A builder of end-of-line packaging plant needs a twin-axis stretch-film bander to stand across a pallet conveyor. The pack drives into an upright curtain of film. The machine closes the film behind the pack, welds it, cuts it and leaves a new curtain. One axis closes the film and the other sets the band's height.

It works indoors, behind a fence, among dust and film scraps. Operators change reels by hand, and fitters must be safe from falling loads when power and air are off. Film tension must suit both light and heavy packs.

The maker has machining, sheet-metal, welding, paint and assembly shops. Its suppliers cover castings, forgings, extrusions, mouldings, gears, heat treatment, plating, drives and electronics.

| Subject | Target or limit |
|---|---|
| Volume | 25 machines a year |
| Pack | up to 1,200 mm wide and 1,300 mm high, up to 100 mm off centre |
| Conveyor | surface at 700 mm, 200 mm gap in its bed; up to 300 mm higher at some sites |
| Pack speed | 30 m/min |
| Film | two reels 500 mm high, 300 mm diameter, 76 mm core, 30 kg each |
| Film at the pack | stretched 100%, tension 20 to 80 N |
| Band's lower edge | from conveyor level to 700 mm above it, full change in 4 s |
| Closing behind the pack | 4 s |
| Space at the 700 mm setting | 4.2 m across, 1.6 m along, 3.4 m high |
| Mass | 1,300 kg |
| Supply | 400 V three-phase, 6.5 kW; air at 6 bar |
| Live welding parts | at most 25 V AC to earth |
| Raised loads | held mechanically without power or air |

**Design reasoning**

## What the pack and the film demand

A 1,200 mm pack standing 100 mm off centre needs a 1,400 mm passage. I park the film clamps 1,600 mm apart, so each side travels 800 mm to the clamps' touch and 820 mm to the weld. Closing in 4 s therefore needs over 205 mm/s.

The 500 mm film must rise 700 mm. I give it 800 mm, plus 10 mm of overtravel at each end. The weld bars stay at one height and cover the whole range, so only the film is lifted.

Three loads govern: the weld force at the end of a long hanging arm, two loaded film carriages, and the jolt when film breaks.

## Choosing the layout

| Choice | Taken | Alternative | What decides |
|---|---|---|---|
| Guiding the bars | arms hung from two overhead rails | a further rail under the conveyor | it would lie in the bed gap, where scraps fall |
| Closing | one pinion between two racks | two 820 mm air cylinders | cylinders need a link to meet at the centre |
| Weld force | short air cylinders in line with the racks | motor torque | the motor can give 2.1 kN an arm rated and 3.3 kN at peak; air sets one value |
| Lifting | two rope drums on one shaft line | two screws | with 10 mm lead they need 1,050 rpm for 175 mm/s, and still a link across the machine |

The portal is a welded truss between two columns. Its chords are 120 x 120 x 4 tubes, 460 mm apart. With 850 kg taken at mid-span, the chord force is 850 x 9.81 x 3.45 / 4 / 0.46 = 15.6 kN. On the 1,420 mm² left at the pierced middle of the lower chord, that is 11 MPa. Stiffness and room for cables matter more than strength.

The columns slide in sleeves with holes at 50 mm pitch, which covers the higher conveyors. Shims take up the 2 mm gaps at front and rear.

## Closing two arms with one pinion

The pinion has module 3 and 32 teeth, so its pitch radius is 48 mm. At 50 rpm the racks run at 251 mm/s and cover 820 mm in 3.3 s, without ramps. The racks pull in opposite directions, so equal loads cancel as side load on the pinion.

Each rack ends in a 63 mm cylinder with a 20 mm rod. At 6 bar it holds with 2,803 mm² x 0.6 = 1.68 kN. The racks run 10 mm past the jaws' touch and draw the rods out, so air sets the force. This takes 2 x 1,682 x 0.048 = 161 N m of the gearmotor's 200 N m.

The right arm's cylinder pulls 1,322 mm above the middle of the jaw. That moment of 2.2 kN m goes into two pairs of guide blocks 263 mm apart, at 4.2 kN a block, mostly sideways. The blocks are rated at 26.5 kN. Each rail lies in a groove whose shoulders take this side load, so its screws don't have to.

## A straight weld from arms that bend

The left jaw floats on six preloaded springs and can give 6 mm, so it follows the right jaw when the arms bend. At 2.5 mm of give, the springs press with 6 x 19.3 x 10.5 = 1.2 kN. The film clamps take the rest of the air force.

Two heated bands on each jaw make two seams, and a toothed knife cuts between them. Impulse heating draws power only during the weld. Each 42 V winding has its centre earthed, which leaves 21 V to earth, or 23.1 V with mains 10% high; 48 V would give 26.4 V. A band that takes 440 W at 24 V heats with 337 W at 21 V.

## Lifting both reels level

The rope runs at 78 mm radius. Two carriages of about 110 kg with their reels ask 2 x 110 x 9.81 x 0.078 = 168 N m; the gearmotor gives 260 N m. At 28 rpm they rise at 229 mm/s. The motor's 10 N m brake holds 500 N m through 50:1.

Spring-return cylinders let a pawl drop onto a ratchet wheel at each drum when the air is vented. This holds the drum if the brake is released. A throttle in each cylinder's exhaust keeps the pawl up while the brake stops the hoist.

## Stretching and storing film

Gears of 36 and 72 teeth turn the second roller twice as fast as the first: 100% stretch. The fast roller turns at 144 rpm, and its 80 mm diameter gives 36 m/min. In a jam the feed motor's 80 N m peak would press the slow roller's key seat with 80,000 / 10 / (10 x 3.5) = 229 MPa, and its S235 yields at 235 MPa. The inverter therefore limits the motor to 50 N m, which gives 143 MPa. A sprung dancer stores film between roller and pack, and its sensor sets the motor's speed. Four anchor holes for the spring set the tension. A rubber buffer catches the dancer when film breaks.

The reel drops over a spindle onto a loose cone that drags on a lining under the reel's weight. Changing it needs a lifter, but no tool. A hand-guided one for 30 kg comes with each machine. Its two tines, 10 mm thick and 120 mm apart, carry the reel from beneath, pass on either side of spindle and 110 mm cone, and slide out through the 14 mm between reel and carriage floor. They rise to 1,550 mm. This lifter isn't in the model yet.

## Making 25 a year

This volume doesn't repay casting patterns or press tools for the frame. Sawn tube and laser-cut plate carry most of it, and precise seats are machined after welding has moved the steel.

| Pieces | Material | Process and what it asks |
|---|---|---|
| Columns, truss, arms, masts | S235 | sawn tube, welded; openings for hands and leads |
| Plates, brackets, carriage frames | S235 | laser-cut; fits bored or milled after welding |
| Boxes, trays, covers | DC01 | laser-cut and bent; the deep hood is welded from halves |
| Bar carriers, jaws | 6063-T6 | sawn profile, drilled; constant section |
| Film clamps, drums, bearing cups | 6061-T6 | milled or turned |
| Pinion and feed gears | 42CrMo4 | hobbed and hardened, bores ground |
| Racks, hoist shafts | C45 | bright bar; teeth cut, or seats ground |
| Ratchet wheels, pawls | S355 | laser-cut |
| Knife | 420 stainless | laser-cut, hardened, ground |

Bought parts include gearmotors, guides, cylinders, valves, idler rollers, sensors and welding controls.

## Leads, assembly and service

Leads and hoses run inside columns, chords and uprights. Energy chains carry them to arms and carriages.

The feet stand on levelling studs. The lower beam, columns, truss and rails follow, then boxes, arms, closing drive, weld bars, masts, hoist and carriages. The weld bars are built on a bench. With the front film clamp off, a key through side plate and jaw frees the knife.

## Check against the brief

| Target | Verdict |
|---|---|
| 25 a year | met for the frame; the jaws' two slotted sections need extrusion dies of their own, to be priced against milling 38 m of each a year |
| Pack | met: 1,600 mm between clamps for a 1,400 mm passage; 1,535 mm from conveyor to photo-eye plates for a 1,300 mm pack |
| Conveyor | met: beam and bars fill 144 mm of the 200 mm gap; columns rise 450 mm where 300 mm is asked, with shims drilled to suit |
| 30 m/min | met in steady running: 36 m/min at rated speed; at the start the dancer's 120 mm gives the motor 0.12 x 2 / 0.5 = 0.48 s to reach 30 m/min, to be tested |
| Reels | met in size; each 30 kg reel must be lifted over a spindle 1,225 mm high, or 1,525 mm where the conveyor is 300 mm higher, so the hand-guided lifter carries it; loading with it is to be tested |
| 100% stretch | met by gear ratio; slip to be tested |
| 20 to 80 N | to be tested |
| Band height | met: lower edge from 18 mm below to 782 mm above the conveyor |
| Height change in 4 s | 3.1 s for 700 mm without ramps; to be tested |
| Closing in 4 s | 3.3 s without ramps; to be tested |
| Space | met: about 3.76 x 1.41 x 3.08 m, within 4.2 x 1.6 x 3.4 m |
| Dust and film scraps | guide blocks have wipers, boxes gaskets and feed gears a cover; a long run among scraps has yet to prove them |
| 1,300 kg | 1,130 kg estimated; to be weighed |
| 6.5 kW | motor and transformer ratings add up to 4.9 kW; input with losses to be tested |
| 25 V to earth | met under load: 21 x 1.1 = 23.1 V with mains 10% high; unloaded voltage and the slower heating to be tested |
| Raised loads held | missed: brake and pawls hold the drums, but nothing holds a carriage whose rope breaks |

These weak spots remain:

- Nothing catches a carriage if its rope breaks, so work beneath one needs a prop. Each carriage must get a spring-applied catch that grips its mast when the rope goes slack; its grip and the jolt on the mast have to be worked out. The model below doesn't have this catch, and it must be there before release.
- An emergency stop vents the air while a carriage may still be sinking; whether the brake stops it before the throttled pawls drop is to be tested.
- The hanging arms bend, and the weld relies on the floating jaw. Their bend under 1.68 kN has to be worked out against its 6 mm of travel.
- The dancer's spring swings past the slow roller's rim with only 2 mm to spare. If sag and tolerances add up to more, the spring must sit further from the roller.

design.py (build123d, millimetres) builds the pieces and their assembly, and ends with product, the parts list, where each made piece names the folder of its shop programs. Its other words: bodies: what moves as one, the first standing still; joins: how the copies of a body hold; joints: a tree, each at 0 in the pose drawn; stops: copies that meet at the end of a range; couples: gears, screws, belts and cables; followers: pushed along until they touch; springs: their two ends; cables: drawn only; order: each copy with the way it comes from, and how far; show: about six seconds of the product at work; yearly: how many are made in a year; spec: the ratings, loads, sizes and flows of such a product; drives: what moves each axis; tools: tool points with their payload. Part 1 of 6:

FILE: design.py
import math
from contextlib import contextmanager

from build123d import *

# x runs along the truss, y along the conveyor (the arms hang at -y), z up. Sizes hold for the right side; the left is its mirror, but for racks, knife, flag and boxes.

# Feet and columns
COLUMN_X, COLUMN, COLUMN_WALL, COLUMN_Z, COLUMN_CAP = 1725, 145, 4, (660, 2918), 4
FOOT_W, FOOT_H, FOOT_L, FOOT_WALL, FOOT_TOP = 190, 75, 1150, 4, 180
FOOT_PLATE, FOOT_PLATE_T, FOOT_PLATE_Y = (206, 134), 15, 586
STUD_X, STUD_Y, STUD_TOP = 76, 626, 160
PAD, PAD_T, PAD_OFFSET, ANCHOR_OFFSET = (96, 100), 12, 10, 42
GUSSET_T, GUSSET_BASE, GUSSET_TOP, GUSSET_H, GUSSET_TOE = 6, 600, 156, 222, 10
DRAIN_Z, WINDOW_D = 234, 86
SLEEVE_T, SLEEVE_PLAY, SLEEVE_TOP, SLEEVE_LIP, SLEEVE_LIP_TOP = 4, 4, 1738, 30, 1674  # the lips are welded in, not folded
SLEEVE = COLUMN + SLEEVE_PLAY + 2 * SLEEVE_T
HEIGHT_HOLES = [1010 + 50 * k for k in range(15)]
COLUMN_BOLTS, COLUMN_SLOT = (1060, 1260), (735, 865)
SHIM, SHIM_TAB = (60, SLEEVE_PLAY / 2, SLEEVE_TOP + 3 - HEIGHT_HOLES[0]), 14  # picked from 1 to 3 thick, and slid in from above once the column stands
COLUMN_GROMMET, SLEEVE_EARTH_Z = (70, 64), 625  # where the leads turn into the chords
BEAM_L, BEAM_Z, BEAM_H, BEAM_T, BEAM_LIP, BEAM_HAT, BEAM_BOLTS = 3520, 530, 250, 4, 24, (116, 90, 32), (432, 628)
AIR_PLATE_T, AIR_PLATE_W, AIR_PLATE_Z, AIR_ROOF, AIR_ROOF_FALL = 4, 400, (300, 655), 108, 6
AIR_PLATE_SCREWS = [(y, z) for y in (-45, 45) for z in (432, 610)]
AIR_SET_Z, AIR_SET_SCREWS = 475, [(y, z) for y in (-150, 110) for z in (-28, 28)]
AIR_WAYS = {"outlet": (146, 0), "dump valve": (92, 50), "pressure switch": (165, -87)}  # for hose and leads
INLET_Z, INLET_SCREWS = 500, [(y, z) for y in (-16, 16) for z in (-51.5, 51.5)]  # the supply connector, size 16 B, in the left sleeve

# Truss
CHORD, CHORD_WALL, TUBE_R, LOWER_CHORD_Z, UPPER_CHORD_Z = 120, 4, 8, 2395, 2855
TRUSS_Z, TRUSS_GAP = (LOWER_CHORD_Z + UPPER_CHORD_Z) / 2, UPPER_CHORD_Z - LOWER_CHORD_Z - CHORD
FLANGE, FLANGE_T, FLANGE_BOLTS = (244, 600), 12, [(y, z) for y in (-97, 97) for z in (-260, 0, 260)]
TRUSS_X = COLUMN_X - COLUMN / 2 - 2 * FLANGE_T
DIAGONAL, DIAGONAL_Y, DIAGONAL_ANGLE, BAY = (60, 40, 3), 34, 45, (TRUSS_X - CHORD / 2) / 4
CABLE_HOLE, POST_HOLE_Z = 80, 2607
UPPER_HOLES_FRONT, UPPER_HOLES_REAR = (-1540, 1540), (-450, 1200, 1310)
LOWER_HOLES, LOWER_HOLE_D, LOWER_HOLE_Z = (770, 845, 920), 50, 2382
RAIL_Z, RAIL_L, RAIL_PITCH = (TRUSS_Z - 260, TRUSS_Z + 260), 2670, 60
RAIL_W, RAIL_H, RAIL_SINK, GUIDE_H, BLOCK_L, BLOCK_HOLES = 23, 22, 9, 36, 84, (45, 57)  # profile rail and flanged block, size 25
RAIL_SCREWS = [RAIL_PITCH * (k + 0.5) for k in range(-22, 22)]
SEAT_W, SEAT_T, SEAT_L = 30, 8, 1390  # each seat is two bars, and the truss is shifted along the machine's table between their grooves
SEAT_BAR, SEAT_GROOVE = (35, 12), RAIL_W + 0.05  # each arm rail lies between two shoulders, which take the closing moment
STOP_X, STOP, STOP_SCREW, BUFFER, BUFFER_UP = 1345, (30, 48, 22), 21, (20, 20), 38
TRAY_X, TRAY_Y, TRAY, TRAY_T, TRAY_SCREWS, TRAY_HOLE = (460, 1230), -24, (64, 55), 2, (620, 900, 1180), (520, 50)
CHORD_BRACKET_AT, CHORD_BRACKET, CHORD_BRACKET_T, CHORD_BRACKET_TAB = (1388, 2805), (36, 70, 36), 4, 14  # it takes an optional switch beside the right arm's stop
CHAIN_H, CHAIN_WALL, CHAIN_END, ARM_CHAIN_W, LIFT_CHAIN_W = 23, 2.5, 28, 38, 25  # energy chains, 18 high inside
CHAIN_END_X, CHAIN_SCREWS, CHAIN_SCREW_Z = 570, (-7, 7), 14
RIVET_NUTS = {6: (9, 13.5, 6.5), 8: (11, 16, 8)}  # thread: hole, length as set, threaded length; in the 4 mm walls

# Closing drive: module 3 pinion between two racks
PINION_Z, RACK_Y, RACK_MODULE, PINION_TEETH, RACK, RACK_L = 2652, -297, 3, 32, 30, 1115
RACK_PITCH, PINION_R = math.pi * RACK_MODULE, RACK_MODULE * PINION_TEETH / 2
RACK_OFFSET = PINION_R - RACK_MODULE + RACK / 2
RACK_END = 106 * RACK_PITCH
RACK_PLAIN, BACKLASH = 6 * RACK_PITCH, 0.2
SHAFT_D, KEY, KEY_DEPTH, KEY_TOP = 30, (8, 7), 4, 3.3  # DIN 6885 key for a 30 shaft
SHOE, SHOE_GRIP, SHOE_PLAY, SHOE_LAND, SHOE_RELIEF = (190, 50, 44), 20, (0.4, 0.1), 50, 2  # only a short land at the pinion guides the rack; play across and behind
SHOE_BOLTS = [(x, z) for x in (-78, 78) for z in (-88, 88)]
DRIVE_T, DRIVE_BACK, DRIVE_FRONT, DRIVE_FOOT = 12, (220, 230), (190, 206), (120, 220)
DRIVE_BOLTS, STRUT, STRUT_Z = [(x, z) for x in (-38, 38) for z in (-22, 22)], (110, 60, 4), 75
GEARBOX_BOLTS, GEARBOX_PILOT = [(x, z) for x in (-39, 39) for z in (-39, 39)], 80
DRIVE_BACK_Y, DRIVE_FRONT_Y = RACK_Y + SHOE[1] / 2, RACK_Y - SHOE[1] / 2
CYLINDER, CYLINDER_L, CYLINDER_CAP, CYLINDER_BOLTS, CYLINDER_COLLAR, RELIEF = 75, 171, 40, 56.5, 45, 50  # ISO 15552, 63 x 50
CYLINDER_WH, CYLINDER_AM, ROD_NUT = 37, 32, 8
OVERRUN = 10  # the racks run so far past the jaws' touch and draw the rods out against the air, which alone sets the weld force
CYLINDER_X, CYLINDER_SWITCH = RACK_END + ROD_NUT + CYLINDER_WH, -110
CLEVIS, CLEVIS_BASE, CLEVIS_REACH, CLEVIS_PIN = (70, 40, 32), 11, 32, 16  # ISO 15552 MP2: over and between its lugs, and their width
SWIVEL_X, BALL_JOINT = CYLINDER_X + CYLINDER_L + CLEVIS_REACH, (30, 14, 21)  # spherical plain bearing 16 x 30 x 14, and its spacers
BRACKET_T, BRACKET_EYE, BRACKET_FOOT, ARM_PAD = 35, 20, 36, (46, 94, 8)

# Arms
ARM_TUBE, ARM_R, INNER_X, OUTER_X, ARM_Z, KNEE_Z = (50, 100, 3), 5, 1050, 1300, (680, 2895), 1232
ARM_PLATE, ARM_PLATE_T, ARM_PLATE_X, ARM_BLOCKS = (465, 80), 10, 860, (915, 1178)
ARM_BACK = -CHORD / 2 - SEAT_T - GUIDE_H - ARM_PLATE_T
ARM_Y, ARM_GAP = ARM_BACK - ARM_TUBE[1] / 2, OUTER_X - INNER_X - ARM_TUBE[0]
BRACE, BRACE_Z, BRACE_PITCH, BRACES, TIE = (50, 3), 1398, 272, 6, (20, 10)
ARM_HOLE, OUTER_HOLES, INNER_HOLES = 40, (2338, 2395, 2858), (2195, 2486, 2535)
SIDE_HOLE, SIDE_HOLES, SIDE_SLOT, SIDE_SLOTS = 50, (1277, 1598, 1907, 2236), 12, ((1350, 1525), (1672, 1842), (2134, 2164))
LUG, LUG_Z, LUG_SCREWS = (30, 70, 160), (770, 2035), (-55, -5)
GUIDE_AT, GUIDE_R, GUIDE_TAIL, GUIDE_W, GUIDE_T, GUIDE_CHEEK, GUIDE_WRAP, GUIDE_END = (1185, TRAY_Y, 2605), 120, 185, 50, 2, (85, 140, 3), 150, 20
MOVING_END_X = 18 - GUIDE_TAIL
GUIDE_POSTS, GUIDE_POST_D = ((INNER_X, 2717), (OUTER_X, 2640)), 20
FLAG_X, FLAG_Z, FLAG_LEGS, FLAG_T, FLAG_REACH = (856, 1255), (2898, 2946, 2968), (985, 1240), 3, 49
FLAG_SCREW_Z, VANE_STRIP, VANE_X, VANE_Z, FLAG_RIBS, FLAG_RIB_H = 2912, 12, (1171, 1286), (2940, 2984), (1075, 1130), (30, 10)

# Weld bars
BAND_X, BAND, BAND_Y, STROKE = 820, (3, 10), 9.5, 820
JAW, JAW_SLOT, JAW_Z, JAW_SCREWS, TENSIONER_H, TENSIONER_SCREW = (62, 30), (41, 9), (630, 2150), (715, 1115, 1515, 1915), 60, 48
JAW_X = BAND_X + BAND[0]
CENTRING_Z, CENTRING_L, CENTRING_TAPER = 643, 106, (14, 2)  # a pin under the film lines up the two jaws
CARRIER, CARRIER_X, CARRIER_Z = (80, 70, 6), JAW_X + JAW[0], (655, 2052)
CLAMP, CLAMP_L, CLAMP_X, CLAMP_Y, CLAMP_Z, NOSE_R = (60, 16), 1332, 800, 24, 1322, 8  # the film slides round the nose; the lip grips it
LIP, LIP_PROUD, CLAMP_TRAVEL = (3, 7), 0.3, CARRIER_X - CLAMP_X - CLAMP[0]
CLAMP_LEAD = BAND_X - CLAMP_X + LIP_PROUD
CLAMP_PINS, CLAMP_POCKET, PIN_D, PIN_PLAY = [CLAMP_Z + 290 * (k - 1.5) for k in range(4)], (12.5, 35), 8, 0.3
CLAMP_SPRING = {"wire": 1.4, "outer": 11.5, "active_coils": 18, "free_length": 72, "fitted_length": CLAMP_TRAVEL + CLAMP_POCKET[1]}
PIN_L, PIN_THREADS, THREAD_RELIEF, KNIFE_THREAD = CLAMP_SPRING["fitted_length"] + CARRIER[0], (12, 9), (4.6, 2), 9
# The left jaw floats on six springs, so that it lies against the right one along its whole length however the arms bend
JAW_TRAVEL, JAW_GIVE, SPRUNG_SLOT, JAW_POCKET, JAW_PINS = 6, 2.5, 16, (18.5, 26), [1370 + 250 * (k - 2.5) for k in range(6)]
SLOTTED_PINS, JAW_GROWTH = JAW_PINS[:2] + JAW_PINS[-2:], 1  # the outer pins run in slots, so that the warm jaw can grow from its middle
JAW_SPRING = {"wire": 2.5, "outer": 17.5, "active_coils": 6, "free_length": 40, "fitted_length": JAW_TRAVEL + JAW_POCKET[1]}
SPRUNG_JAW, JAW_PIN_L = JAW[0] - JAW_TRAVEL, JAW_SPRING["fitted_length"] + CARRIER[0]
SIDE_T, SIDE_FRONT, SIDE_SCREW_X, SIDE_TAB = 3, 850, 935, (930, 2190)
DEFLECTOR, DEFLECTOR_X, DEFLECTOR_SCREWS, DEFLECTOR_SINK = 20, 897, (-600, -220, 220, 600), (10, 9)
BAR_EARTH_Z, JAW_EARTH_Z = 2030, 2100  # on spots that are left bare
SIDE_SCREWS, SIDE_VENTS, SIDE_VENT_X = [870 + 170 * k for k in range(7)], [678 + 85 * k for k in range(16)], 870
SIDE_PAIR, SIDE_SLITS = (-13, 0), ((950, 2068, 2175), (925, 675, 790))  # screws and small holes stand in pairs; slits: x, from and to
KNIFE, KNIFE_X, KNIFE_TOOTH, KNIFE_BEVEL, KNIFE_STROKE, KNIFE_RODS = (38, 2), 825, (12, 6), 30, 20, (975, 1655)
KNIFE_ROD_X, KNIFE_ROD_D, KNIFE_SCREW_X, KNIFE_SCREW_L, KEY_HOLE = 849, 10, 857, 8, 5.5  # with the front clamp off, a key through side plate and jaw frees the blade
COMPACT, COMPACT_L, COMPACT_BOLTS, COMPACT_WH = 39.5, 33 + KNIFE_STROKE, 26, 6  # short-stroke cylinder 25 x 20
KNIFE_ROD_L = CARRIER_X + CARRIER[0] - COMPACT_WH - KNIFE_ROD_X

# Masts and hoist
MAST_X, MAST_Y, MAST_Z, MAST_HOLES = 1450, 162, (717, 2970), ((80, 825), (40, 1006), (80, 1628), (40, 2048), (80, 2864))
MAST_FLANGE, MAST_PAD_T, MAST_FLANGE_T, MAST_BOLTS = (184, 104), 12, 10, [(x, z) for x in (-76, 76) for z in (-32, 32)]
MAST_SPACER = (90, MAST_Y - CHORD - MAST_PAD_T - MAST_FLANGE_T, 80)
MAST_FACE = MAST_X - CHORD / 2
LIFT, OVERTRAVEL, LIFT_BLOCKS, LIFT_RAIL_L = 800, 10, (860, 1140), 1260
LIFT_MID = (sum(LIFT_BLOCKS) + LIFT) / 2
STRIKER, STRIKER_Z, LIFT_BUFFER = (29, 20, 20), (804, 1196), (-23, 20)  # lugs on the carriage meet rubber buffers beside the rail
LIFT_STOP, LIFT_STOP_SCREWS, LIFT_STOP_SINK = (44, 50, 32), (-11, 11), (14, 9)
LIFT_SCREWS = [RAIL_PITCH * k for k in range(-10, 11)]
HOIST_Y, HOIST_Z, HOIST_END, HOIST_BOX_X, HOIST_BOX_W = 277, 2840, 1450, -140, 105
HOIST_BOLTS, HOIST_PLATE_T, HOIST_KEY = [(y, z) for y in (-32, 32) for z in (-32, 32)], 10, 40
SHAFT_SEATS, SHAFT_PLAY = (55, 160), 0.04  # ground, for the gearbox and for drum and bearing
BEARING_X, BEARING_PLATE, BEARING_BOLTS = 1410, (15, 110, 160), 117  # UCFL206
RATCHET_D, RATCHET_T, RATCHET_TEETH, RATCHET_DEPTH, RATCHET_PHASE = 140, 15, 14, 12, 49
PAWL_X, PAWL_Y, PAWL_Z, PAWL_T, PAWL_DROP, PAWL_HORN, PAWL_TAIL = 1297, 190, 3005, 12, 12, 78, 10
DRUM_X, DRUM_D, DRUM_RIM, DRUM_BOSS, DRUM_HUB, DRUM_STEPS, DRUM_BOLTS, ROPE = PAWL_X + RATCHET_T / 2, 150, 184, 100, 56, (4, 10, 68, 74, 88), 80, 6
ROPE_X, ROPE_Y, DEAD_TURNS = 1357, HOIST_Y - (DRUM_D + ROPE) / 2, 3.5
ROPE_CLAMP, ROPE_CLAMP_Z, ROPE_CLAMP_ANGLES, ROPE_CLAMP_GROOVE = (18, 12), 17, (-20, 20), 9  # two clamps hold the rope's plain end on the barrel
ROPE_CLAMP_HEEL, ROPE_PINCH = (-6.5, -3.5), 0.5  # each stands on its heel and on the rope, with its screw between them
HEAD_T, HEAD_FRONT, HEAD_OUT, HEAD_WING, HEAD_SLOT = 15, 45, 1540, (1263, 1331, 345), (150, 310, 14)
HEAD_BOLTS, SIGN, SIGN_AT = [(1526, y) for y in (75, 135)], (106, 3, 76), (1495, 2195)  # a plate for the warning sign behind each mast
PAWL_ANGLE, PAWL_TIP = RATCHET_PHASE + 1, ((66.5, 30), (59, 0), (76, 0))  # it meets the wheel where the tangent points at its pivot: radius, and way along the tangent
PAWL_BODY = [(PAWL_HORN, -30), (PAWL_HORN, 68), (66, 68), (16, 16), (-8, PAWL_TAIL), (-32, PAWL_TAIL), (-32, -8), (-12, -16)]
PAWL_CHEEK, PAWL_CHEEK_Y, PAWL_STOP_Y, PAWL_STOP_L = (8, 155, 50), 140, 168, 60
LOCK_PLATE, LOCK_FACE, LOCK_Z, LOCK_STROKE, LOCK_NOSE, LOCK_NUT = (66, 10, 97), 330, 3050, 25, (45, 33), (60, 10)  # bore 50, nose M45 x 1.5
LIFT_SWITCH_Y, LIFT_SWITCHES, SWITCH_LUG = 250, (1006, 2048), (8, 50, 44)
LIFT_CAM, LIFT_CAM_Z = (12, 20), (1012, 1238)  # it comes before a limit switch halfway into the overtravel at each end
LIFT_TRAY, LIFT_TRAY_Y, LIFT_TRAY_Z, LIFT_STAYS, LIFT_STAY = (55, 30), 326, (726, 1615), (750, 1568), (6, 40)
LIFT_LEADS, GLAND = ((8, -6), (4, 6)), (32, 36, 31)  # motor and dancer leads: size and lane; gland M32 x 1.5
LIFT_CHAIN_Z, LIFT_CHAIN_R, LIFT_CHAIN_END, LIFT_CHAIN_SCREWS = (1090, 1260), 55, 44, (-17, 17)  # its moving and its fixed end

# Film carriages; places in plan are from CARRIAGE. The film runs from the reel round entry idler, slow and fast roller (100% pre-stretch),
# loop idler, dancer and exit idler to the bars
CARRIAGE, CARRIAGE_FRONT, CARRIAGE_REAR, WALL_T, DECK_T, FLOOR_Z, DECK_Z = Vector(1100, 100), -188, 276, 8, 10, 668, 1228
WALL_RECESS, FLOOR_FRONT = (80, 66, 1), -166  # the blocks sit in milled seats; floor and stile pass behind the lower beam
WALL_X, WALL_H = MAST_FACE - SEAT_T - GUIDE_H + WALL_RECESS[2] - CARRIAGE.X, DECK_Z - FLOOR_Z
DECK_EDGE = [(-275, CARRIAGE_FRONT), (-275, -150), (-125, 55), (100, 90), (180, 200), (180, CARRIAGE_REAR)]
FLOOR_EDGE = [(-280, FLOOR_FRONT), (-280, -120), (-125, 55), (-120, 300), (-30, 345), (100, CARRIAGE_REAR)]
STILE_T, FRONT_STILE, REAR_STILE, ROPE_LUG, ROPE_LUG_Z = 6, (125, 165), 48, (26, 30, 30), 1210
REEL_AT, REEL_D, REEL_H, REEL_CORE, REEL_Z = Vector(-33, 246), 300, 500, 76, 682
AXLE_D, AXLE_TOP, AXLE_TAPER, CONE_FLANGE, CONE_L = 25, 1225, (12, 28), (110, 8), 60  # the reel is dropped on, and held by its weight
BRAKE_D = 100  # the lower cone drags on a lining under the reel's weight
FEED_MODULE, SMALL_TEETH, LARGE_TEETH, GEAR_W, GEAR_Z = 2, 36, 72, 20, 1254  # the small gear is the fast roller's; motor and slow roller have large ones
SLOW_AT, ROLLER_ANGLE, MOTOR_ANGLE, GEAR_SPAN = Vector(-80, -28), 0, -15, Vector(FEED_MODULE * (SMALL_TEETH + LARGE_TEETH) / 2, 0)
FAST_AT = SLOW_AT + GEAR_SPAN.rotate(Axis.Z, ROLLER_ANGLE)
MOTOR_AT = FAST_AT + GEAR_SPAN.rotate(Axis.Z, MOTOR_ANGLE)
ROLLER_D, ROLLER_TUBE, ROLLER_Z, JOURNAL_D, JOURNAL_NECK, JOURNAL_PLUG = 80, (70, 3), (680, 1184), 20, 25, 25
TUBE_SEAT, TUBE_PRESS, PILOT_PLAY, BEARING_FLOAT = 65, 0.07, 0.1, 1  # the journals are pressed into bored seats; the lower bearing floats
TOP_RIM, BOTTOM_RIM = 1.5, 5  # the dancer's spring swings over the upper journal's rim
GEAR_BORE, JOURNAL_FITS = JOURNAL_D, (0.01, -0.02)  # k6 in the bearings, g6 in the gears
SMALL_KEY, SMALL_KEY_DEPTH, SMALL_KEY_TOP = (6, 6, 16), 3.5, 2.8  # DIN 6885 key for a 20 shaft
BEARING, CUP_FLANGE, CUP_PILOT, CUP_BOLTS, MOTOR_BOLTS, MOTOR_PILOT = (20, 42, 12), (106, 8), (84, 8), 95, 70, 50  # 6004
IDLERS, IDLER_D = {"loop idler": Vector(-175, -148), "exit idler": Vector(-250, -148), "entry idler": Vector(125, 92)}, 40
DANCER_AT, DANCER_ANGLE, DANCER_ARM, DANCER_SWING, DANCER_D, DANCER_SHAFT = Vector(-130, -102), 135, 110, 40, 60, 20  # stores 120 of film
LEVER_T, LEVER_Z, LEVER_SLOT, LEVER_HOOK, DANCER_BUSH = 6, (677, 1217), 34, 45, (12, 14, 20, 1)
LEVER_SLOT_W, DANCER_STOP_D, DANCER_OVERRUN = 9, 8, 10  # the slot runs clear of the stop screw, and lets the lever run on into its buffer
DANCER_BUFFER, DANCER_BUFFER_STUD, DANCER_BUFFER_R, DANCER_BUFFER_DROP = (30, 20), (8, 10), 66, 21  # under the deck; it catches the dancer when the film breaks
LEVER_LAND, DANCER_PAD_W, BUFFER_LUG_T = 20, 32, 10  # a pad on the lever's edge meets the buffer
LEVER_CAM, DANCER_LUG, DANCER_SENSOR_R, DANCER_NOSE = (32, 6), (8, 24, 22), 35.8, 19  # an eccentric, whose gap to the sensor opens from 1 to 6 over overrun and swing
DANCER_SPRING = {"wire": 3.4, "outer": 25, "active_coils": 34, "free_length": 152, "fitted_length": 185}
DANCER_SPRING_Z = LEVER_Z[1] - LEVER_T / 2 - 3 - DANCER_SPRING["outer"] / 2  # between the lever and the rollers' ends
SPRING_ANGLE, SPRING_SETTINGS = -18, (-15, 0, 15, 30)  # four holes for its anchor set the film's tension, from 18 to 95 N
DANCER_PLAY, DANCER_PIN_L, ANCHOR_D = 1.5, 16, 8
LEAD_CLIPS, LEAD_CLIP = ((Vector(20, -150), 0), (Vector(225, -120), 90), (Vector(225, 130), 90)), (10, 8, 8)  # the sensor's lead runs under the deck, clear of the gears
COVER_T, COVER_H, COVER_POSTS = 2, 64, (Vector(-40, -160), Vector(215, -160), Vector(215, 240))
GUARD_AT, GUARD_ANGLE, GUARD, GUARD_T, GUARD_Z, GUARD_PIN = Vector(214, 302), 110, (345, 40, 104), 3, 722, 110  # the guard arm is tied, not sprung
GUARD_TIE_AT, GUARD_TIE_Z = Vector(114, 171), 626
GUARD_SCREWS = [(x, z) for x in (140, 320) for z in (-34, 34)]

# Boxes, valves and sensors
BOX_T, WELD_BOX, WELD_BOX_AT, HANGER, HANGER_Z = 1.5, (262, 250, 418), (-449, 2556), (272, 6, 575), 2625
HANGER_SCREWS = [(x, z) for x in (-105, 105) for z in (2372, UPPER_CHORD_Z)]
WELD_BOX_SCREWS, HOOD_SCREWS = [(x, z) for x in (-95, 95) for z in (-85, 180)], (-125, 125)
TRANSFORMER_Z, TRANSFORMER_SCREWS, RELAYS = 45, [(x, z) for x in (-60, 60) for z in (-75, 75)], ((-35, -110), (35, -110))
CONTACTOR_AT, CONTROLLER_Z, CONTROLLER_SCREWS = (88, -135), 168, (-68, 68)
WELD_BOX_M4 = [(x, z + k) for x, z in (*RELAYS, CONTACTOR_AT) for k in (-24, 24)] + [(x, CONTROLLER_Z) for x in CONTROLLER_SCREWS]
WELD_TRAY, GASKET_T, GASKET_GAP, GASKET_OVER = (WELD_BOX[0] - 2 * BOX_T, WELD_BOX[2] - 2 * BOX_T, 30), 3, 2, 3  # foam, pressed to the gap between rim and plate
TERMINAL_BOX, TERMINAL_BOX_AT, TERMINAL_BOX_SCREWS = (498, 118, 200), (-842, 2512), (-190, 0, 190)
LID_POSTS, BOX_SCREW_Z = [(x, z) for x in (-216, 216) for z in (-75, 75)], 2434
BOARD, BOARD_AT, BOARD_HOLES, BOARD_STANDOFF = (160, 80, 1.6), (140, 15), [(x, y) for x in (-75, 0, 75) for y in (-35, 35)], 10
INPUTS, SWITCHED_INPUTS = [(side * (14 + 15.5 * k), y) for y in (34, -34) for side, row in ((-1, range(3, -1, -1)), (1, range(4))) for k in row], 12
SUPPLY_TERMINAL, LEAD_GROMMET = (6 - BOARD[0] / 2, 1.75), (16, 11)
TERMINALS_AT, TERMINALS_L, TERMINAL, TERMINAL_COUNT = (-76, 32), 262, (5.2, 40, 68), 45
GROMMET, CHORD_GROMMET, GROMMET_Y, WELD_LEADS_Z = (40, 32), (LOWER_HOLE_D, 44), 120, 2385
EARTH_STUD, EARTH_LUG = (5, 12, 6.5, 1), (9.5, 1, 5, 18)  # weld stud M5 x 12 with its flange; ring terminal: ring, sheet, barrel, reach
TRUSS_EARTH_Z = 2500  # behind the post
VALVE_PLATE, VALVE_PLATE_AT, VALVE_PLATE_SCREWS = (460, 4, 200), (820, 2510), (-190, 0, 190)
VALVES, MANIFOLD, MANIFOLD_Z, VALVE_SCREWS, VALVE_PORT = (-130, -45, 45, 130), (350, 24, 32), -34, (-166, 166), 10
STRIP_X, STRIP, STRIP_Y, STRIP_SCREWS = (50, 1310), (30, 26, 3), -42, (100, 500, 900, 1200)
SWITCHES, SWITCH_PLATE, SWITCH_Z, SWITCH_SCREW_Z, SWITCH_LEAD_Y = (205, 405, 1050, 1265), (52, 4, 62), 2963, 2931, 24
PROFILE, PROFILE_Y, PROFILE_SCREWS, EYES, EYE_Z = 40, (-296, 126), (-30, 30), (-266, 96), 2262
RANGER_AT, RANGER_SCREWS, EYE_LEAD_X = (-899, 10), (-42, 42), -34

CLEARANCE = {3: 3.4, 4: 4.5, 5: 5.5, 6: 6.6, 8: 9, 10: 11, 12: 13.5, 14: 15.5, 16: 17.5, 20: 22}
PITCH = {3: 0.5, 4: 0.7, 5: 0.8, 6: 1, 8: 1.25, 10: 1.5, 12: 1.75, 14: 2, 16: 2, 20: 2.5}  # ISO metric coarse
LOW = (Align.CENTER, Align.CENTER, Align.MIN)
HIGH = (Align.CENTER, Align.CENTER, Align.MAX)
TURN_TO = {"x": (0, 90, 0), "y": (90, 0, 0), "z": (0, 0, 0)}


# ---- Features that many pieces share

def holes(d, axis, points, length=600, mode=Mode.SUBTRACT):
    """Round holes along an axis, each centred on its point."""
    with Locations(*points):
        Cylinder(d / 2, length, rotation=TURN_TO[axis], mode=mode)


def bosses(d, axis, points, length):
    holes(d, axis, points, length, Mode.ADD)


def block(x, y, z, mode=Mode.ADD):
    """A box between these limits."""
    with Locations((sum(x) / 2, sum(y) / 2, sum(z) / 2)):
        Box(abs(x[1] - x[0]), abs(y[1] - y[0]), abs(z[1] - z[0]), mode=mode)


def both(half):
    return -half, half


def on_circle(d, count, start=0, z=0):
    return [Vector(d / 2, 0, z).rotate(Axis.Z, start + 360 * k / count) for k in range(count)]


def hollow_section(plane, w, h, wall, r):
    with BuildSketch(plane) as section:
        RectangleRounded(w, h, r)
        RectangleRounded(w - 2 * wall, h - 2 * wall, r - wall, mode=Mode.SUBTRACT)
    return section.sketch


def folded_section(plane, points, t, r):
    """The section of a sheet t thick, folded along these points of its middle line, with inner radius r."""
    points = [Vector(*p) for p in points]
    lefts = [Vector(0, 0, 1).cross((b - a).normalized()) for a, b in zip(points, points[1:])]
    pairs = list(zip([lefts[0], *lefts], [*lefts, lefts[-1]]))
    left, right = ([p + (u + v) * (side * t / 2 / (1 + u.dot(v))) for p, (u, v) in zip(points, pairs)] for side in (1, -1))
    with BuildSketch(plane) as section:
        Polygon(*right, *left[::-1], align=None)
        for side, corners in ((1, left), (-1, right)):
            for corner, (u, v) in zip(corners[1:-1], pairs[1:-1]):
                fillet(section.vertices().sort_by_distance(corner)[0], r if u.cross(v).Z * side > 0 else r + t)
    return section.sketch


def outline(plane, points, r=0):
    """A polygon, its corners rounded by r."""
    turning = sum(a[0] * b[1] - a[1] * b[0] for a, b in zip(points, [*points[1:], points[0]]))
    with BuildSketch(plane) as face:
        Polygon(*(points if turning > 0 else points[::-1]), align=None)
        if r:
            fillet(face.vertices(), r)
    return face.sketch


def rounded(plane, w, h, r, at=(0, 0)):
    with BuildSketch(plane) as face:
        with Locations(at):
            RectangleRounded(w, h, r)
    return face.sketch


def turned(points):
    """Revolves a half section of (radius, z) about z."""
    revolve(outline(Plane.XZ, points), Axis.Z)


def gear_section(module, teeth):
    """Involute teeth of 20 degrees, one of them centred on +x."""
    pitch, pressure = module * teeth / 2, math.radians(20)
    base, tip, root = pitch * math.cos(pressure), pitch + module, pitch - 1.25 * module
    involute = lambda r: math.tan(a := math.acos(min(base / r, 1))) - a
    half = lambda r: math.degrees((math.pi * module - BACKLASH) / 4 / pitch + involute(pitch) - involute(r))
    start = max(base, root)
    spot = lambda r, side, step=0: Vector(r, 0).rotate(Axis.Z, 360 * step / teeth + side * half(r))
    with BuildLine() as tooth:
        for side in (-1, 1):
            ThreePointArc(*(spot(r, side) for r in (start, (start + tip) / 2, tip)))
            if start > root:
                Line(spot(root, side), spot(start, side))
        RadiusArc(spot(tip, -1), spot(tip, 1), -tip)
        RadiusArc(spot(root, 1), spot(root, -1, 1), -root)
    face = Face(Wire([edge.rotate(Axis.Z, 360 * k / teeth) for k in range(teeth) for edge in tooth.edges()]))
    return face if face.normal_at().Z > 0 else -face


def keyed_bore(d, width, top):
    holes(d, "z", [(0, 0, 0)])
    block((0, d / 2 + top), both(width / 2), both(300), Mode.SUBTRACT)


def key_seat(d, width, depth, length, z):
    """A round-ended keyway on the +x side of a shaft along z."""
    with BuildSketch(Plane.YZ.offset(d / 2 - depth)) as seat:
        with Locations((0, z)):
            SlotOverall(length, width, rotation=90)
    extrude(seat.sketch, amount=depth, mode=Mode.SUBTRACT)


def octagon(plane, across, cut, at=(0, 0)):
    a, b = across / 2, across / 2 - cut
    return outline(plane, [(at[0] + u, at[1] + v) for u, v in ((a, b), (b, a), (-b, a), (-a, b), (-a, -b), (-b, -a), (b, -a), (a, -b))], 6)


def hexagon(across, z=0):
    with BuildSketch(Plane.XY.offset(z)) as face:
        RegularPolygon(across / 2, 6, major_radius=False)
    return face.sketch


# ---- Feet, columns and lower beam

def make_foot_tube():
    with BuildPart() as tube:
        extrude(hollow_section(Plane.XZ, FOOT_W, FOOT_H, FOOT_WALL, TUBE_R), amount=FOOT_L / 2, both=True)
    return tube.part


def make_foot_plate():
    with BuildPart() as plate:
        extrude(rounded(Plane.XY, *FOOT_PLATE, 10), amount=FOOT_PLATE_T / 2, both=True)
        holes(CLEARANCE[20], "z", [(x, STUD_Y - FOOT_PLATE_Y, 0) for x in both(STUD_X)])
    return plate.part


def make_floor_pad():
    with BuildPart() as pad:
        extrude(rounded(Plane.XY, *PAD, 4, (0, PAD_OFFSET)), amount=PAD_T)
        holes(20, "z", [(0, 0, 0)])
        holes(CLEARANCE[12], "z", [(0, ANCHOR_OFFSET, 0)])
    return pad.part


def make_gusset():
    half = [(GUSSET_BASE / 2, 0), (GUSSET_BASE / 2, GUSSET_TOE), (GUSSET_TOP / 2, GUSSET_H)]
    with BuildPart() as gusset:
        extrude(outline(Plane.YZ, half + [(-y, z) for y, z in half[::-1]]), amount=GUSSET_T / 2, both=True)
        holes(WINDOW_D, "x", [(0, 0, DRAIN_Z - FOOT_TOP)])
    return gusset.part


def make_sleeve():
    mid, bend = (SLEEVE - SLEEVE_T) / 2, 5
    with BuildPart() as sleeve:
        extrude(folded_section(Plane.XY, [(-SLEEVE / 2, -mid), (mid, -mid), (mid, mid), (-SLEEVE / 2, mid)], SLEEVE_T, bend), amount=SLEEVE_TOP - FOOT_TOP)
        block((-SLEEVE, -SLEEVE / 2 + SLEEVE_T + bend + 6), both(SLEEVE), (SLEEVE_LIP_TOP - FOOT_TOP, SLEEVE_TOP), Mode.SUBTRACT)
        holes(CLEARANCE[12], "y", [(0, 0, z - FOOT_TOP) for z in (DRAIN_Z, *BEAM_BOLTS, *HEIGHT_HOLES)])
        holes(WINDOW_D, "x", [(mid, 0, DRAIN_Z - FOOT_TOP)], 20)
        holes(CLEARANCE[6], "x", [(mid, y, z - FOOT_TOP) for y, z in AIR_PLATE_SCREWS], 20)
        holes(4, "x", [(mid, y, INLET_Z + z - FOOT_TOP) for y, z in INLET_SCREWS], 20)
    return sleeve.part


def make_sleeve_lip():
    with BuildPart() as lip:
        Box(SLEEVE_T, SLEEVE_LIP - SLEEVE_T, SLEEVE_LIP_TOP - FOOT_TOP, align=LOW)
    return lip.part


def make_column():
    low, inner = COLUMN_Z[0], -COLUMN / 2
    with BuildPart() as column:
        extrude(hollow_section(Plane.XY, COLUMN, COLUMN, COLUMN_WALL, TUBE_R), amount=COLUMN_Z[1] - low)
        holes(CABLE_HOLE, "y", [(0, 0, z - low) for z in (LOWER_CHORD_Z, UPPER_CHORD_Z)])
        holes(COLUMN_GROMMET[0], "x", [(inner, 0, z - low) for z in (LOWER_CHORD_Z, UPPER_CHORD_Z)], 20)  # into the chords
        holes(CLEARANCE[12], "y", [(0, 0, z - low) for z in COLUMN_BOLTS])
        holes(WINDOW_D, "x", [(inner, 0, z - low) for z in COLUMN_BOLTS], 20)
        with BuildSketch(Plane.YZ.offset(inner)):
            with Locations((0, sum(COLUMN_SLOT) / 2 - low)):
                SlotCenterToCenter(COLUMN_SLOT[1] - COLUMN_SLOT[0], WINDOW_D, rotation=90)
        extrude(amount=COLUMN_WALL, mode=Mode.SUBTRACT)
    return column.part


def make_column_shim():
    """Hangs by its tab, which points to +y, on the sleeve's rim."""
    w, t, length = SHIM
    with BuildPart() as shim:
        extrude(folded_section(Plane.YZ, [(0, 0), (0, length), (SHIM_TAB, length)], t, 2), amount=w / 2, both=True)
        holes(CLEARANCE[16], "y", [(0, 0, z - HEIGHT_HOLES[0]) for z in COLUMN_BOLTS])
    return shim.part


def make_column_cap():
    with BuildPart() as cap:
        extrude(rounded(Plane.XY, COLUMN, COLUMN, TUBE_R), amount=COLUMN_CAP)
    return cap.part


def make_lower_beam():
    base, top, depth = BEAM_HAT
    half = [(-BEAM_LIP, (BEAM_H - BEAM_T) / 2), (-BEAM_T / 2, (BEAM_H - BEAM_T) / 2), (-BEAM_T / 2, base / 2), (BEAM_T / 2 - depth, top / 2)]
    with BuildPart() as beam:
        extrude(folded_section(Plane.YZ, half + [(y, -z) for y, z in half[::-1]], BEAM_T, 5), amount=BEAM_L / 2, both=True)
        holes(CLEARANCE[12], "y", [(x, 0, z - BEAM_Z) for x in both(COLUMN_X) for z in BEAM_BOLTS])
    return beam.part


def make_air_plate():
    low, top = AIR_PLATE_Z[0] - AIR_SET_Z, AIR_PLATE_Z[1] - AIR_SET_Z
    mid, crown = AIR_PLATE_T / 2, FOOT_TOP + GUSSET_H + 8 - AIR_SET_Z
    with BuildPart() as plate:
        extrude(folded_section(Plane.XZ, [(mid, low), (mid, top), (AIR_ROOF, top - AIR_ROOF * math.tan(math.radians(AIR_ROOF_FALL)))], AIR_PLATE_T, 4), amount=AIR_PLATE_W / 2, both=True)
        notch = [(AIR_PLATE_W / 2 - 2, low), (GUSSET_TOP / 2 + 6, crown)]
        extrude(outline(Plane.YZ, notch + [(-y, z) for y, z in notch[::-1]]), amount=10, both=True, mode=Mode.SUBTRACT)
        holes(CLEARANCE[6], "x", [(0, y, z - AIR_SET_Z) for y, z in AIR_PLATE_SCREWS], 20)
        holes(CLEARANCE[6], "x", [(0, y, z) for y, z in AIR_SET_SCREWS], 20)
        holes(LEAD_GROMMET[0], "x", [(0, y, z) for y, z in AIR_WAYS.values()], 20)
    return plate.part


# ---- Truss

def make_end_flange():
    with BuildPart() as flange:
        extrude(rounded(Plane.YZ, *FLANGE, 3), amount=FLANGE_T / 2, both=True)
        holes(CLEARANCE[16], "x", [(0, y, z) for y, z in FLANGE_BOLTS])
        holes(CABLE_HOLE, "x", [(0, 0, z - TRUSS_Z) for z in (LOWER_CHORD_Z, UPPER_CHORD_Z)])
    return flange.part


def make_upper_chord():
    face = CHORD / 2
    with BuildPart() as chord:
        extrude(hollow_section(Plane.YZ, CHORD, CHORD, CHORD_WALL, TUBE_R), amount=TRUSS_X, both=True)
        holes(CABLE_HOLE, "y", [(x, -face, 0) for x in UPPER_HOLES_FRONT] + [(x, face, 0) for x in UPPER_HOLES_REAR], 20)
        holes(CABLE_HOLE, "z", [(0, 0, -face)], 20)  # into the post
        holes(RIVET_NUTS[6][0], "z", [(x, STRIP_Y + 18, face) for x in STRIP_SCREWS], 20)
        holes(LEAD_GROMMET[0], "z", [(x, SWITCH_LEAD_Y, face) for x in SWITCHES], 20)  # for the switches' leads
        holes(RIVET_NUTS[8][0], "y", [(WELD_BOX_AT[0] + x, face, 0) for x, z in HANGER_SCREWS if z > TRUSS_Z], 20)
        holes(CLEARANCE[8], "y", [(x, -face, RAIL_Z[1] - UPPER_CHORD_Z) for x in both(STOP_X + STOP_SCREW)], 20)
    return chord.part


def make_lower_chord():
    face = CHORD / 2
    with BuildPart() as chord:
        extrude(hollow_section(Plane.YZ, CHORD, CHORD, CHORD_WALL, TUBE_R), amount=TRUSS_X, both=True)
        holes(LOWER_HOLE_D, "y", [(s * x, face, LOWER_HOLE_Z - LOWER_CHORD_Z) for s in (-1, 1) for x in LOWER_HOLES] + [(WELD_BOX_AT[0], face, WELD_LEADS_Z - LOWER_CHORD_Z)], 20)
        holes(CABLE_HOLE, "z", [(0, 0, face)], 20)  # into the post
        holes(TRAY_HOLE[1], "z", [(x, TRAY_Y, face) for x in both(TRAY_HOLE[0])], 20)
        holes(RIVET_NUTS[6][0], "z", [(s * x, TRAY_Y, face) for s in (-1, 1) for x in TRAY_SCREWS], 20)
        holes(CLEARANCE[8], "y", [(x, -face, RAIL_Z[0] - LOWER_CHORD_Z) for x in both(STOP_X + STOP_SCREW)], 20)
        holes(RIVET_NUTS[8][0], "y", [(WELD_BOX_AT[0] + x, face, z - LOWER_CHORD_Z) for x, z in HANGER_SCREWS if z < TRUSS_Z], 20)
        holes(RIVET_NUTS[6][0], "y", [(at[0] + x, face, BOX_SCREW_Z - LOWER_CHORD_Z) for at, row in ((TERMINAL_BOX_AT, TERMINAL_BOX_SCREWS), (VALVE_PLATE_AT, VALVE_PLATE_SCREWS)) for x in row], 20)
        holes(RIVET_NUTS[6][0], "z", [(0, y, -face) for y in PROFILE_SCREWS] + [(RANGER_AT[0] + x, RANGER_AT[1], -face) for x in RANGER_SCREWS], 20)
        holes(LEAD_GROMMET[0], "z", [(RANGER_AT[0], RANGER_AT[1], -face), (EYE_LEAD_X, 0, -face)], 20)  # for the sensors' leads
    return chord.part


def make_post():
    with BuildPart() as post:
        extrude(hollow_section(Plane.XY, CHORD, CHORD, CHORD_WALL, TUBE_R), amount=TRUSS_GAP / 2, both=True)
        holes(CABLE_HOLE, "x", [(0, 0, POST_HOLE_Z - TRUSS_Z)])
    return post.part


def make_diagonal():
    """Lies along x; its ends are cut to the chords, and its tips to its neighbours."""
    w, h, wall = DIAGONAL
    with BuildPart() as diagonal:
        extrude(hollow_section(Plane.YZ, w, h, wall, ARM_R), amount=BAY, both=True)
        Box(BAY, TRUSS_GAP, 2 * h, rotation=(0, 0, -DIAGONAL_ANGLE), mode=Mode.INTERSECT)
    return diagonal.part


def make_rail_seat():
    with BuildPart() as seat:
        block((0, SEAT_L), both(SEAT_BAR[0] / 2), (0, SEAT_BAR[1]))
        block((0, SEAT_L), both(SEAT_GROOVE / 2), (SEAT_T, SEAT_BAR[1]), Mode.SUBTRACT)
        holes(6, "z", [(x, 0, 0) for x in RAIL_SCREWS if x > 0])
        holes(8, "z", [(STOP_X + STOP_SCREW, 0, 0)])
    return seat.part


def make_rail_stop():
    with BuildPart() as stop:
        block((0, STOP[0]), (-STOP[1], 0), both(STOP[2] / 2))
        holes(CLEARANCE[8], "y", [(STOP_SCREW, 0, 0)])
        holes(6, "x", [(0, -BUFFER_UP, 0)], 24)
    return stop.part


def make_chord_bracket():
    """Its back lies on y = 0; a narrow tab stands up at the front."""
    (w, reach, h), mid = CHORD_BRACKET, CHORD_BRACKET_T / 2
    with BuildPart() as bracket:
        extrude(folded_section(Plane.YZ, [(-mid, h), (-mid, mid), (mid - reach, mid), (mid - reach, h)], CHORD_BRACKET_T, 4), amount=w / 2, both=True)
        chamfer(bracket.edges().filter_by(Axis.Y).group_by(Axis.Z)[-1].sort_by(Axis.Y)[-2:], 10)
        taper = [(w / 2, -20), (CHORD_BRACKET_TAB - w / 2, 14 - reach), (CHORD_BRACKET_TAB - w / 2, -reach), (w / 2, -reach)]
        extrude(outline(Plane.XY, taper), amount=h, mode=Mode.SUBTRACT)
        holes(CLEARANCE[5], "y", [((CHORD_BRACKET_TAB - w) / 2, -reach, h - 9)], 20)
    return bracket.part


def make_mast_pad():
    with BuildPart() as pad:
        extrude(rounded(Plane.XZ, *MAST_FLANGE, 5), amount=MAST_PAD_T / 2, both=True)
        holes(10, "y", [(x, 0, z) for x, z in MAST_BOLTS])
    return pad.part


def make_drive_pad():
    with BuildPart() as pad:
        extrude(rounded(Plane.XZ, CHORD - 2 * TUBE_R, DRIVE_FOOT[1], 5), amount=DRIVE_T / 2, both=True)
        holes(10, "y", [(x, 0, z) for x, z in DRIVE_BOLTS])
    return pad.part


def make_hoist_plate():
    front, rear = CHORD / 2 - HOIST_Y, 56
    with BuildPart() as plate:
        extrude(outline(Plane.YZ, [(front, -37), (-60, -62), (rear, -62), (rear, 52), (front, 62)]), amount=HOIST_PLATE_T / 2, both=True)
        holes(SHAFT_D + 6, "x", [(0, 0, 0)])
        block(both(20), (0, rear), both(SHAFT_D / 2 + 3), Mode.SUBTRACT)
        holes(CLEARANCE[8], "x", [(0, y, z) for y, z in HOIST_BOLTS])
    return plate.part


def make_cable_tray():
    (w, h), mid, length = TRAY, TRAY_T / 2, TRAY_X[1] - TRAY_X[0]
    with BuildPart() as tray:
        extrude(folded_section(Plane.YZ, [(mid - w / 2, h), (mid - w / 2, mid), (w / 2 - mid, mid), (w / 2 - mid, h)], TRAY_T, 2), amount=length)
        extrude(outline(Plane.XZ, [(0, 15), (h - 15, h), (0, h)]), amount=w, both=True, mode=Mode.SUBTRACT)
        holes(CLEARANCE[6], "z", [(x - TRAY_X[0], 0, 0) for x in TRAY_SCREWS])
        holes(TRAY_HOLE[1], "z", [(TRAY_HOLE[0] - TRAY_X[0], 0, 0)])
        holes(CLEARANCE[4], "y", [(CHAIN_END_X + x - TRAY_X[0], 0, TRAY_T + CHAIN_SCREW_Z) for x in CHAIN_SCREWS])
    return tray.part


# ---- Closing drive

STRUT_L = -CHORD / 2 - 3 * DRIVE_T - DRIVE_BACK_Y


def make_drive_foot():
    with BuildPart() as foot:
        extrude(rounded(Plane.XZ, *DRIVE_FOOT, 5), amount=DRIVE_T / 2, both=True)
        holes(CLEARANCE[10], "y", [(x, 0, z) for x, z in DRIVE_BOLTS])
    return foot.part


def make_drive_strut():
    with BuildPart() as strut:
        extrude(hollow_section(Plane.XZ, *STRUT, TUBE_R), amount=STRUT_L / 2, both=True)
        holes(6.6, "z", [(0, 0, -STRUT[1] / 2)], 20)  # vent
    return strut.part


def make_drive_back_plate():
    with BuildPart() as plate:
        extrude(rounded(Plane.XZ, *DRIVE_BACK, 12), amount=DRIVE_T / 2, both=True)
        holes(CLEARANCE[10], "y", [(x, 0, z) for x, z in SHOE_BOLTS])
        holes(22, "y", [(x, 0, z) for x, z in DRIVE_BOLTS] + [(0, 0, 0)])  # for the driver, and for the pinion's screw
    return plate.part


def make_drive_front_plate():
    with BuildPart() as plate:
        extrude(rounded(Plane.XZ, *DRIVE_FRONT, 12), amount=DRIVE_T / 2, both=True)
        holes(GEARBOX_PILOT + 0.3, "y", [(0, 0, 0)])
        holes(CLEARANCE[8], "y", [(x, 0, z) for x, z in GEARBOX_BOLTS])
        holes(10, "y", [(x, 0, z) for x, z in SHOE_BOLTS])
    return plate.part


def make_rack_shoe():
    """The rack's back runs on z = 0."""
    length, w, h = SHOE
    with BuildPart() as shoe:
        block(both(length / 2), both(w / 2), (-SHOE_GRIP, h - SHOE_GRIP))
        block(both(length), both((RACK + SHOE_PLAY[0]) / 2), (-SHOE_GRIP, SHOE_PLAY[1]), Mode.SUBTRACT)
        with BuildSketch(Plane.XY.offset(SHOE_RELIEF)):
            with Locations(*[(x, 0) for x in both((SHOE_LAND + length) / 2)]):
                SlotOverall(length, RACK + 2 * SHOE_RELIEF)
        extrude(amount=-SHOE_GRIP - SHOE_RELIEF, mode=Mode.SUBTRACT)
        holes(CLEARANCE[10], "y", [(x, 0, z - RACK_OFFSET - RACK / 2) for x, z in SHOE_BOLTS if z > 0])
    return shoe.part

RACK_GAPS = [RACK_PLAIN + k * RACK_PITCH for k in range(int((RACK_L - RACK_PLAIN) / RACK_PITCH))]


def make_rack():
    """Runs along +x from its tapped end, teeth up."""
    line, slope = RACK / 2 - RACK_MODULE, math.tan(math.radians(20))
    half = lambda z: RACK_PITCH / 4 + BACKLASH / 4 + (z - line) * slope
    top, root = RACK / 2, line - 1.25 * RACK_MODULE
    teeth = [p for x in RACK_GAPS[::-1] for p in ((x + half(top), top), (x + half(root), root), (x - half(root), root), (x - half(top), top))]
    with BuildPart() as rack:
        extrude(outline(Plane.XZ, [(0, -top), (RACK_L, -top), (RACK_L, top), *teeth, (0, top)]), amount=RACK / 2, both=True)
        holes(16, "x", [(0, 0, 0)], 2 * CYLINDER_AM)  # M16 x 1.5, for the piston rod
    return rack.part


def make_pinion():
    with BuildPart() as pinion:
        extrude(gear_section(RACK_MODULE, PINION_TEETH), amount=RACK - 1)
        keyed_bore(SHAFT_D, KEY[0], KEY_TOP)
    return pinion.part


def make_cylinder_bracket(stock=0):
    """The eye for the cylinder's ball joint lies on z; the foot is welded to the arm's pad."""
    foot = Vector(OUTER_X - SWIVEL_X, ARM_BACK - ARM_TUBE[1] - ARM_PAD[2] - RACK_Y)
    heels = [foot + Vector(x, 0) for x in both(BRACKET_FOOT / 2)]
    touch = [(heel.normalized() * BRACKET_EYE).rotate(Axis.Z, k * math.degrees(math.acos(BRACKET_EYE / heel.length))) for heel, k in zip(heels, (1, -1))]
    with BuildPart() as bracket:
        with BuildSketch():
            with BuildLine():
                Polyline(touch[0], *heels, touch[1])
                ThreePointArc(touch[1], foot.normalized() * -BRACKET_EYE, touch[0])
            make_face()
        extrude(amount=BRACKET_T / 2, both=True)
        holes(BALL_JOINT[0] - stock, "z", [(0, 0, 0)])
    return bracket.part


# ---- Arms

def make_inner_upright():
    low, inner = ARM_Z[0], -ARM_TUBE[0] / 2
    with BuildPart() as upright:
        extrude(hollow_section(Plane.XY, *ARM_TUBE, ARM_R), amount=ARM_Z[1] - low)
        holes(ARM_HOLE, "y", [(0, 0, z - low) for z in INNER_HOLES])
        holes(SIDE_HOLE, "x", [(inner, 0, z - low) for z in SIDE_HOLES], 10)
        with BuildSketch(Plane.YZ.offset(inner)):
            for start, end in SIDE_SLOTS:
                with Locations((0, (start + end) / 2 - low)):
                    SlotCenterToCenter(end - start, SIDE_SLOT, rotation=90)
        extrude(amount=ARM_TUBE[2], mode=Mode.SUBTRACT)
    return upright.part


KNEE_MITRE = 22.5
KNEE_TOP = KNEE_Z + ARM_TUBE[0] / 2 * math.tan(math.radians(KNEE_MITRE))  # where the middle lines of knee and outer upright meet
KNEE_L = (ARM_GAP + ARM_TUBE[0] / 2) * math.sqrt(2)


def make_outer_upright():
    with BuildPart() as upright:
        extrude(hollow_section(Plane.XY.offset(ARM_Z[1] - KNEE_TOP), *ARM_TUBE, ARM_R), amount=KNEE_TOP - ARM_Z[1] - ARM_TUBE[0])
        split(bisect_by=Plane.XY.rotated((0, KNEE_MITRE, 0)))
        holes(ARM_HOLE, "y", [(0, 0, z - KNEE_TOP) for z in OUTER_HOLES])
    return upright.part


def make_knee():
    with BuildPart() as knee:
        extrude(hollow_section(Plane.XY.offset(ARM_TUBE[0]), *ARM_TUBE, ARM_R), amount=-KNEE_L - 2 * ARM_TUBE[0])
        split(bisect_by=Plane.XY.rotated((0, -KNEE_MITRE, 0)), keep=Keep.BOTTOM)
        split(bisect_by=Plane.XY.rotated((0, 45, 0)).shift_origin((0, 0, 0)).offset(-KNEE_L / math.sqrt(2)))
    return knee.part


def make_brace():
    with BuildPart() as brace:
        extrude(hollow_section(Plane.XY, BRACE[0], BRACE[0], BRACE[1], ARM_R), amount=ARM_GAP, both=True)
        Box(ARM_GAP, 2 * BRACE[0], 3 * ARM_GAP, rotation=(0, -45, 0), mode=Mode.INTERSECT)
    return brace.part


def make_arm_tie():
    with BuildPart() as tie:
        Box(ARM_GAP, *TIE)
    return tie.part


def make_arm_plate(stock=0):
    """Its +y side, on which the guide blocks lie, is faced in the welded arm."""
    with BuildPart() as plate:
        extrude(rounded(Plane.XZ.offset(ARM_PLATE_T / 2), *ARM_PLATE, 6, (ARM_PLATE[0] / 2, 0)), amount=-ARM_PLATE_T - stock)
        holes(CLEARANCE[8], "y", [(at + x - ARM_PLATE_X, 0, z) for at in ARM_BLOCKS for x in both(BLOCK_HOLES[0] / 2) for z in both(BLOCK_HOLES[1] / 2)])
        holes(6, "y", [(x - ARM_PLATE_X, 0, FLAG_SCREW_Z - RAIL_Z[1]) for x in FLAG_LEGS])
    return plate.part


def make_arm_pad():
    with BuildPart() as pad:
        extrude(rounded(Plane.XZ, *ARM_PAD[:2], 5), amount=ARM_PAD[2] / 2, both=True)
    return pad.part


def make_bar_lug():
    with BuildPart() as lug:
        Box(*LUG)
        holes(8, "y", [(0, y, z) for y in both(LUG[1] / 2) for z in LUG_SCREWS], 40)
    return lug.part


def make_guide_band():
    """The saddle in which an arm's energy chain turns back."""
    with BuildPart() as band:
        with BuildSketch(Plane.XZ):
            with BuildLine():
                inner, outer = (CenterArc((0, 0), r, 90, -GUIDE_WRAP) for r in (GUIDE_R - GUIDE_T, GUIDE_R))
                Polyline(inner @ 0, (-GUIDE_TAIL, GUIDE_R - GUIDE_T), (-GUIDE_TAIL, GUIDE_R), outer @ 0)
                Polyline(inner @ 1, inner @ 1 + (inner % 1) * GUIDE_END, outer @ 1 + (outer % 1) * GUIDE_END, outer @ 1)
            make_face()
        extrude(amount=GUIDE_W / 2, both=True)
    return band.part


def make_guide_cheek():
    inner, outer, t = GUIDE_CHEEK
    with BuildPart() as cheek:
        with BuildSketch(Plane.XZ):
            Circle(outer)
            Circle(inner, mode=Mode.SUBTRACT)
            Polygon((0, outer), (-outer, outer), (-outer, -outer), (outer, -outer), (outer, -GUIDE_R), (0, -GUIDE_R), align=None, mode=Mode.SUBTRACT)
            Polygon((0, outer), (-GUIDE_TAIL, outer), (-GUIDE_TAIL, GUIDE_R - 8), (30 - GUIDE_TAIL, inner), (0, inner), align=None)
        extrude(amount=t / 2, both=True)
        holes(CLEARANCE[4], "y", [(MOVING_END_X + x, 0, GUIDE_R + CHAIN_SCREW_Z) for x in CHAIN_SCREWS])
    return cheek.part


GUIDE_POST_L = GUIDE_AT[1] - GUIDE_W / 2 - GUIDE_CHEEK[2] - ARM_BACK


def make_guide_post():
    with BuildPart() as post:
        Cylinder(GUIDE_POST_D / 2, GUIDE_POST_L, align=LOW)
    return post.part


def make_switch_flag():
    low, bar, top = (z - FLAG_SCREW_Z for z in FLAG_Z)
    length, mid = FLAG_X[1] - FLAG_X[0], FLAG_T / 2
    with BuildPart() as flag:
        extrude(folded_section(Plane.YZ, [(-mid, bar), (-mid, top - mid), (FLAG_REACH, top - mid)], FLAG_T, 3), amount=length)
        for x in FLAG_LEGS:
            block((x - FLAG_X[0] - 12, x - FLAG_X[0] + 12), (-FLAG_T, 0), (low, bar))
        holes(CLEARANCE[6], "y", [(x - FLAG_X[0], 0, 0) for x in FLAG_LEGS], 20)
    return flag.part


def make_flag_vane():
    """Passes 2 mm before the faces of the arm switches."""
    (step, end), (low, high) = (x - FLAG_X[0] for x in VANE_X), (z - FLAG_Z[2] for z in VANE_Z)
    with BuildPart() as vane:
        extrude(outline(Plane.XZ, [(0, 0), (0, -VANE_STRIP), (step, -VANE_STRIP), (step, low), (end, low), (end, high), (step, high), (step, 0)], 2), amount=FLAG_T / 2, both=True)
    return vane.part


def make_flag_rib():
    with BuildPart() as rib:
        extrude(outline(Plane.YZ, [(FLAG_T, 0), (FLAG_REACH, 0), (FLAG_REACH, FLAG_RIB_H[1]), (-FLAG_T, FLAG_RIB_H[0]), (-FLAG_T, FLAG_RIB_H[1])], 2), amount=FLAG_T / 2, both=True)
    return rib.part


# ---- Weld bars

COMPACT_SCREWS = [(k * COMPACT_BOLTS / 2, k * COMPACT_BOLTS / 2) for k in (-1, 1)]


def make_bar_carrier():
    (w, h, wall), low = CARRIER, CARRIER_Z[0]
    with BuildPart() as carrier:
        with BuildSketch():
            with Locations((w / 2, 0)):
                Rectangle(w, h)
                Rectangle(w - 2 * wall, h - 2 * wall, mode=Mode.SUBTRACT)
        extrude(amount=CARRIER_Z[1] - low)
        holes(PIN_D + PIN_PLAY, "x", [(0, y, z - low) for y in both(CLAMP_Y) for z in CLAMP_PINS] + [(0, 0, z - low) for z in JAW_PINS if z not in SLOTTED_PINS])
        with BuildSketch(Plane.YZ):
            with Locations(*[(0, z - low) for z in SLOTTED_PINS]):
                SlotCenterToCenter(2 * JAW_GROWTH, PIN_D + PIN_PLAY, rotation=90)
        extrude(amount=w, mode=Mode.SUBTRACT)
        holes(CLEARANCE[6], "x", [(0, 0, z - low) for z in JAW_SCREWS], 20)
        holes(CLEARANCE[10], "x", [(0, 0, z - low) for z in KNIFE_RODS], 20)
        holes(13, "x", [(w, 0, z - low) for z in (*JAW_SCREWS, *KNIFE_RODS)], 20)
        holes(4, "x", [(w, y, at + z - low) for at in KNIFE_RODS for y, z in COMPACT_SCREWS], 20)
        holes(5, "y", [(SIDE_SCREW_X + x - CARRIER_X, 0, z - low) for x in SIDE_PAIR for z in SIDE_SCREWS] + [(DEFLECTOR_X - CARRIER_X, 0, CLAMP_Z + z - low) for z in DEFLECTOR_SCREWS])
        holes(5, "x", [(w, 0, BAR_EARTH_Z - low)], 20)
    return carrier.part


def jaw_section(deep, slot):
    half = [(deep, JAW[1] / 2), (0, JAW[1] / 2), (0, JAW_SLOT[1] / 2), (slot, JAW_SLOT[1] / 2)]
    return half + [(x, -y) for x, y in half[::-1]]


def jaw_body(deep, slot):
    """What both jaws have: the slotted section, and threads for the band tensioners and the earth wire."""
    low, length = JAW_Z[0], JAW_Z[1] - JAW_Z[0]
    extrude(outline(Plane.XY, jaw_section(deep, slot)), amount=length)
    holes(5, "z", [(TENSIONER_SCREW, y, z) for y in both(BAND_Y) for z in (0, length)], 52)
    holes(5, "x", [(deep, 0, JAW_EARTH_Z - low)], 26)


KNIFE_GUIDE = KNIFE_ROD_D + PIN_PLAY, JAW_X + JAW[0] - KNIFE_ROD_X + KNIFE_STROKE + 2  # the bore for a knife rod, and its depth


def make_jaw():
    low = JAW_Z[0]
    with BuildPart() as jaw:
        jaw_body(JAW[0], JAW_SLOT[0])
        holes(6, "x", [(0, 0, z - low) for z in JAW_SCREWS])
        holes(KNIFE_GUIDE[0], "x", [(JAW[0], 0, z - low) for z in KNIFE_RODS], 2 * KNIFE_GUIDE[1])
        holes(KEY_HOLE, "y", [(KNIFE_SCREW_X - JAW_X, 0, z - low) for z in KNIFE_RODS])
        holes(PIN_D + 0.1, "x", [(0, 0, CENTRING_Z - low)])
    return jaw.part


def make_sprung_jaw():
    low = JAW_Z[0]
    with BuildPart() as jaw:
        jaw_body(SPRUNG_JAW, SPRUNG_SLOT)
        holes(JAW_POCKET[0], "x", [(SPRUNG_JAW, 0, z - low) for z in JAW_PINS], 2 * JAW_POCKET[1])
        holes(6, "x", [(0, 0, z - low) for z in JAW_PINS])
        holes(PIN_D + 0.8, "x", [(0, 0, CENTRING_Z - low)])
    return jaw.part
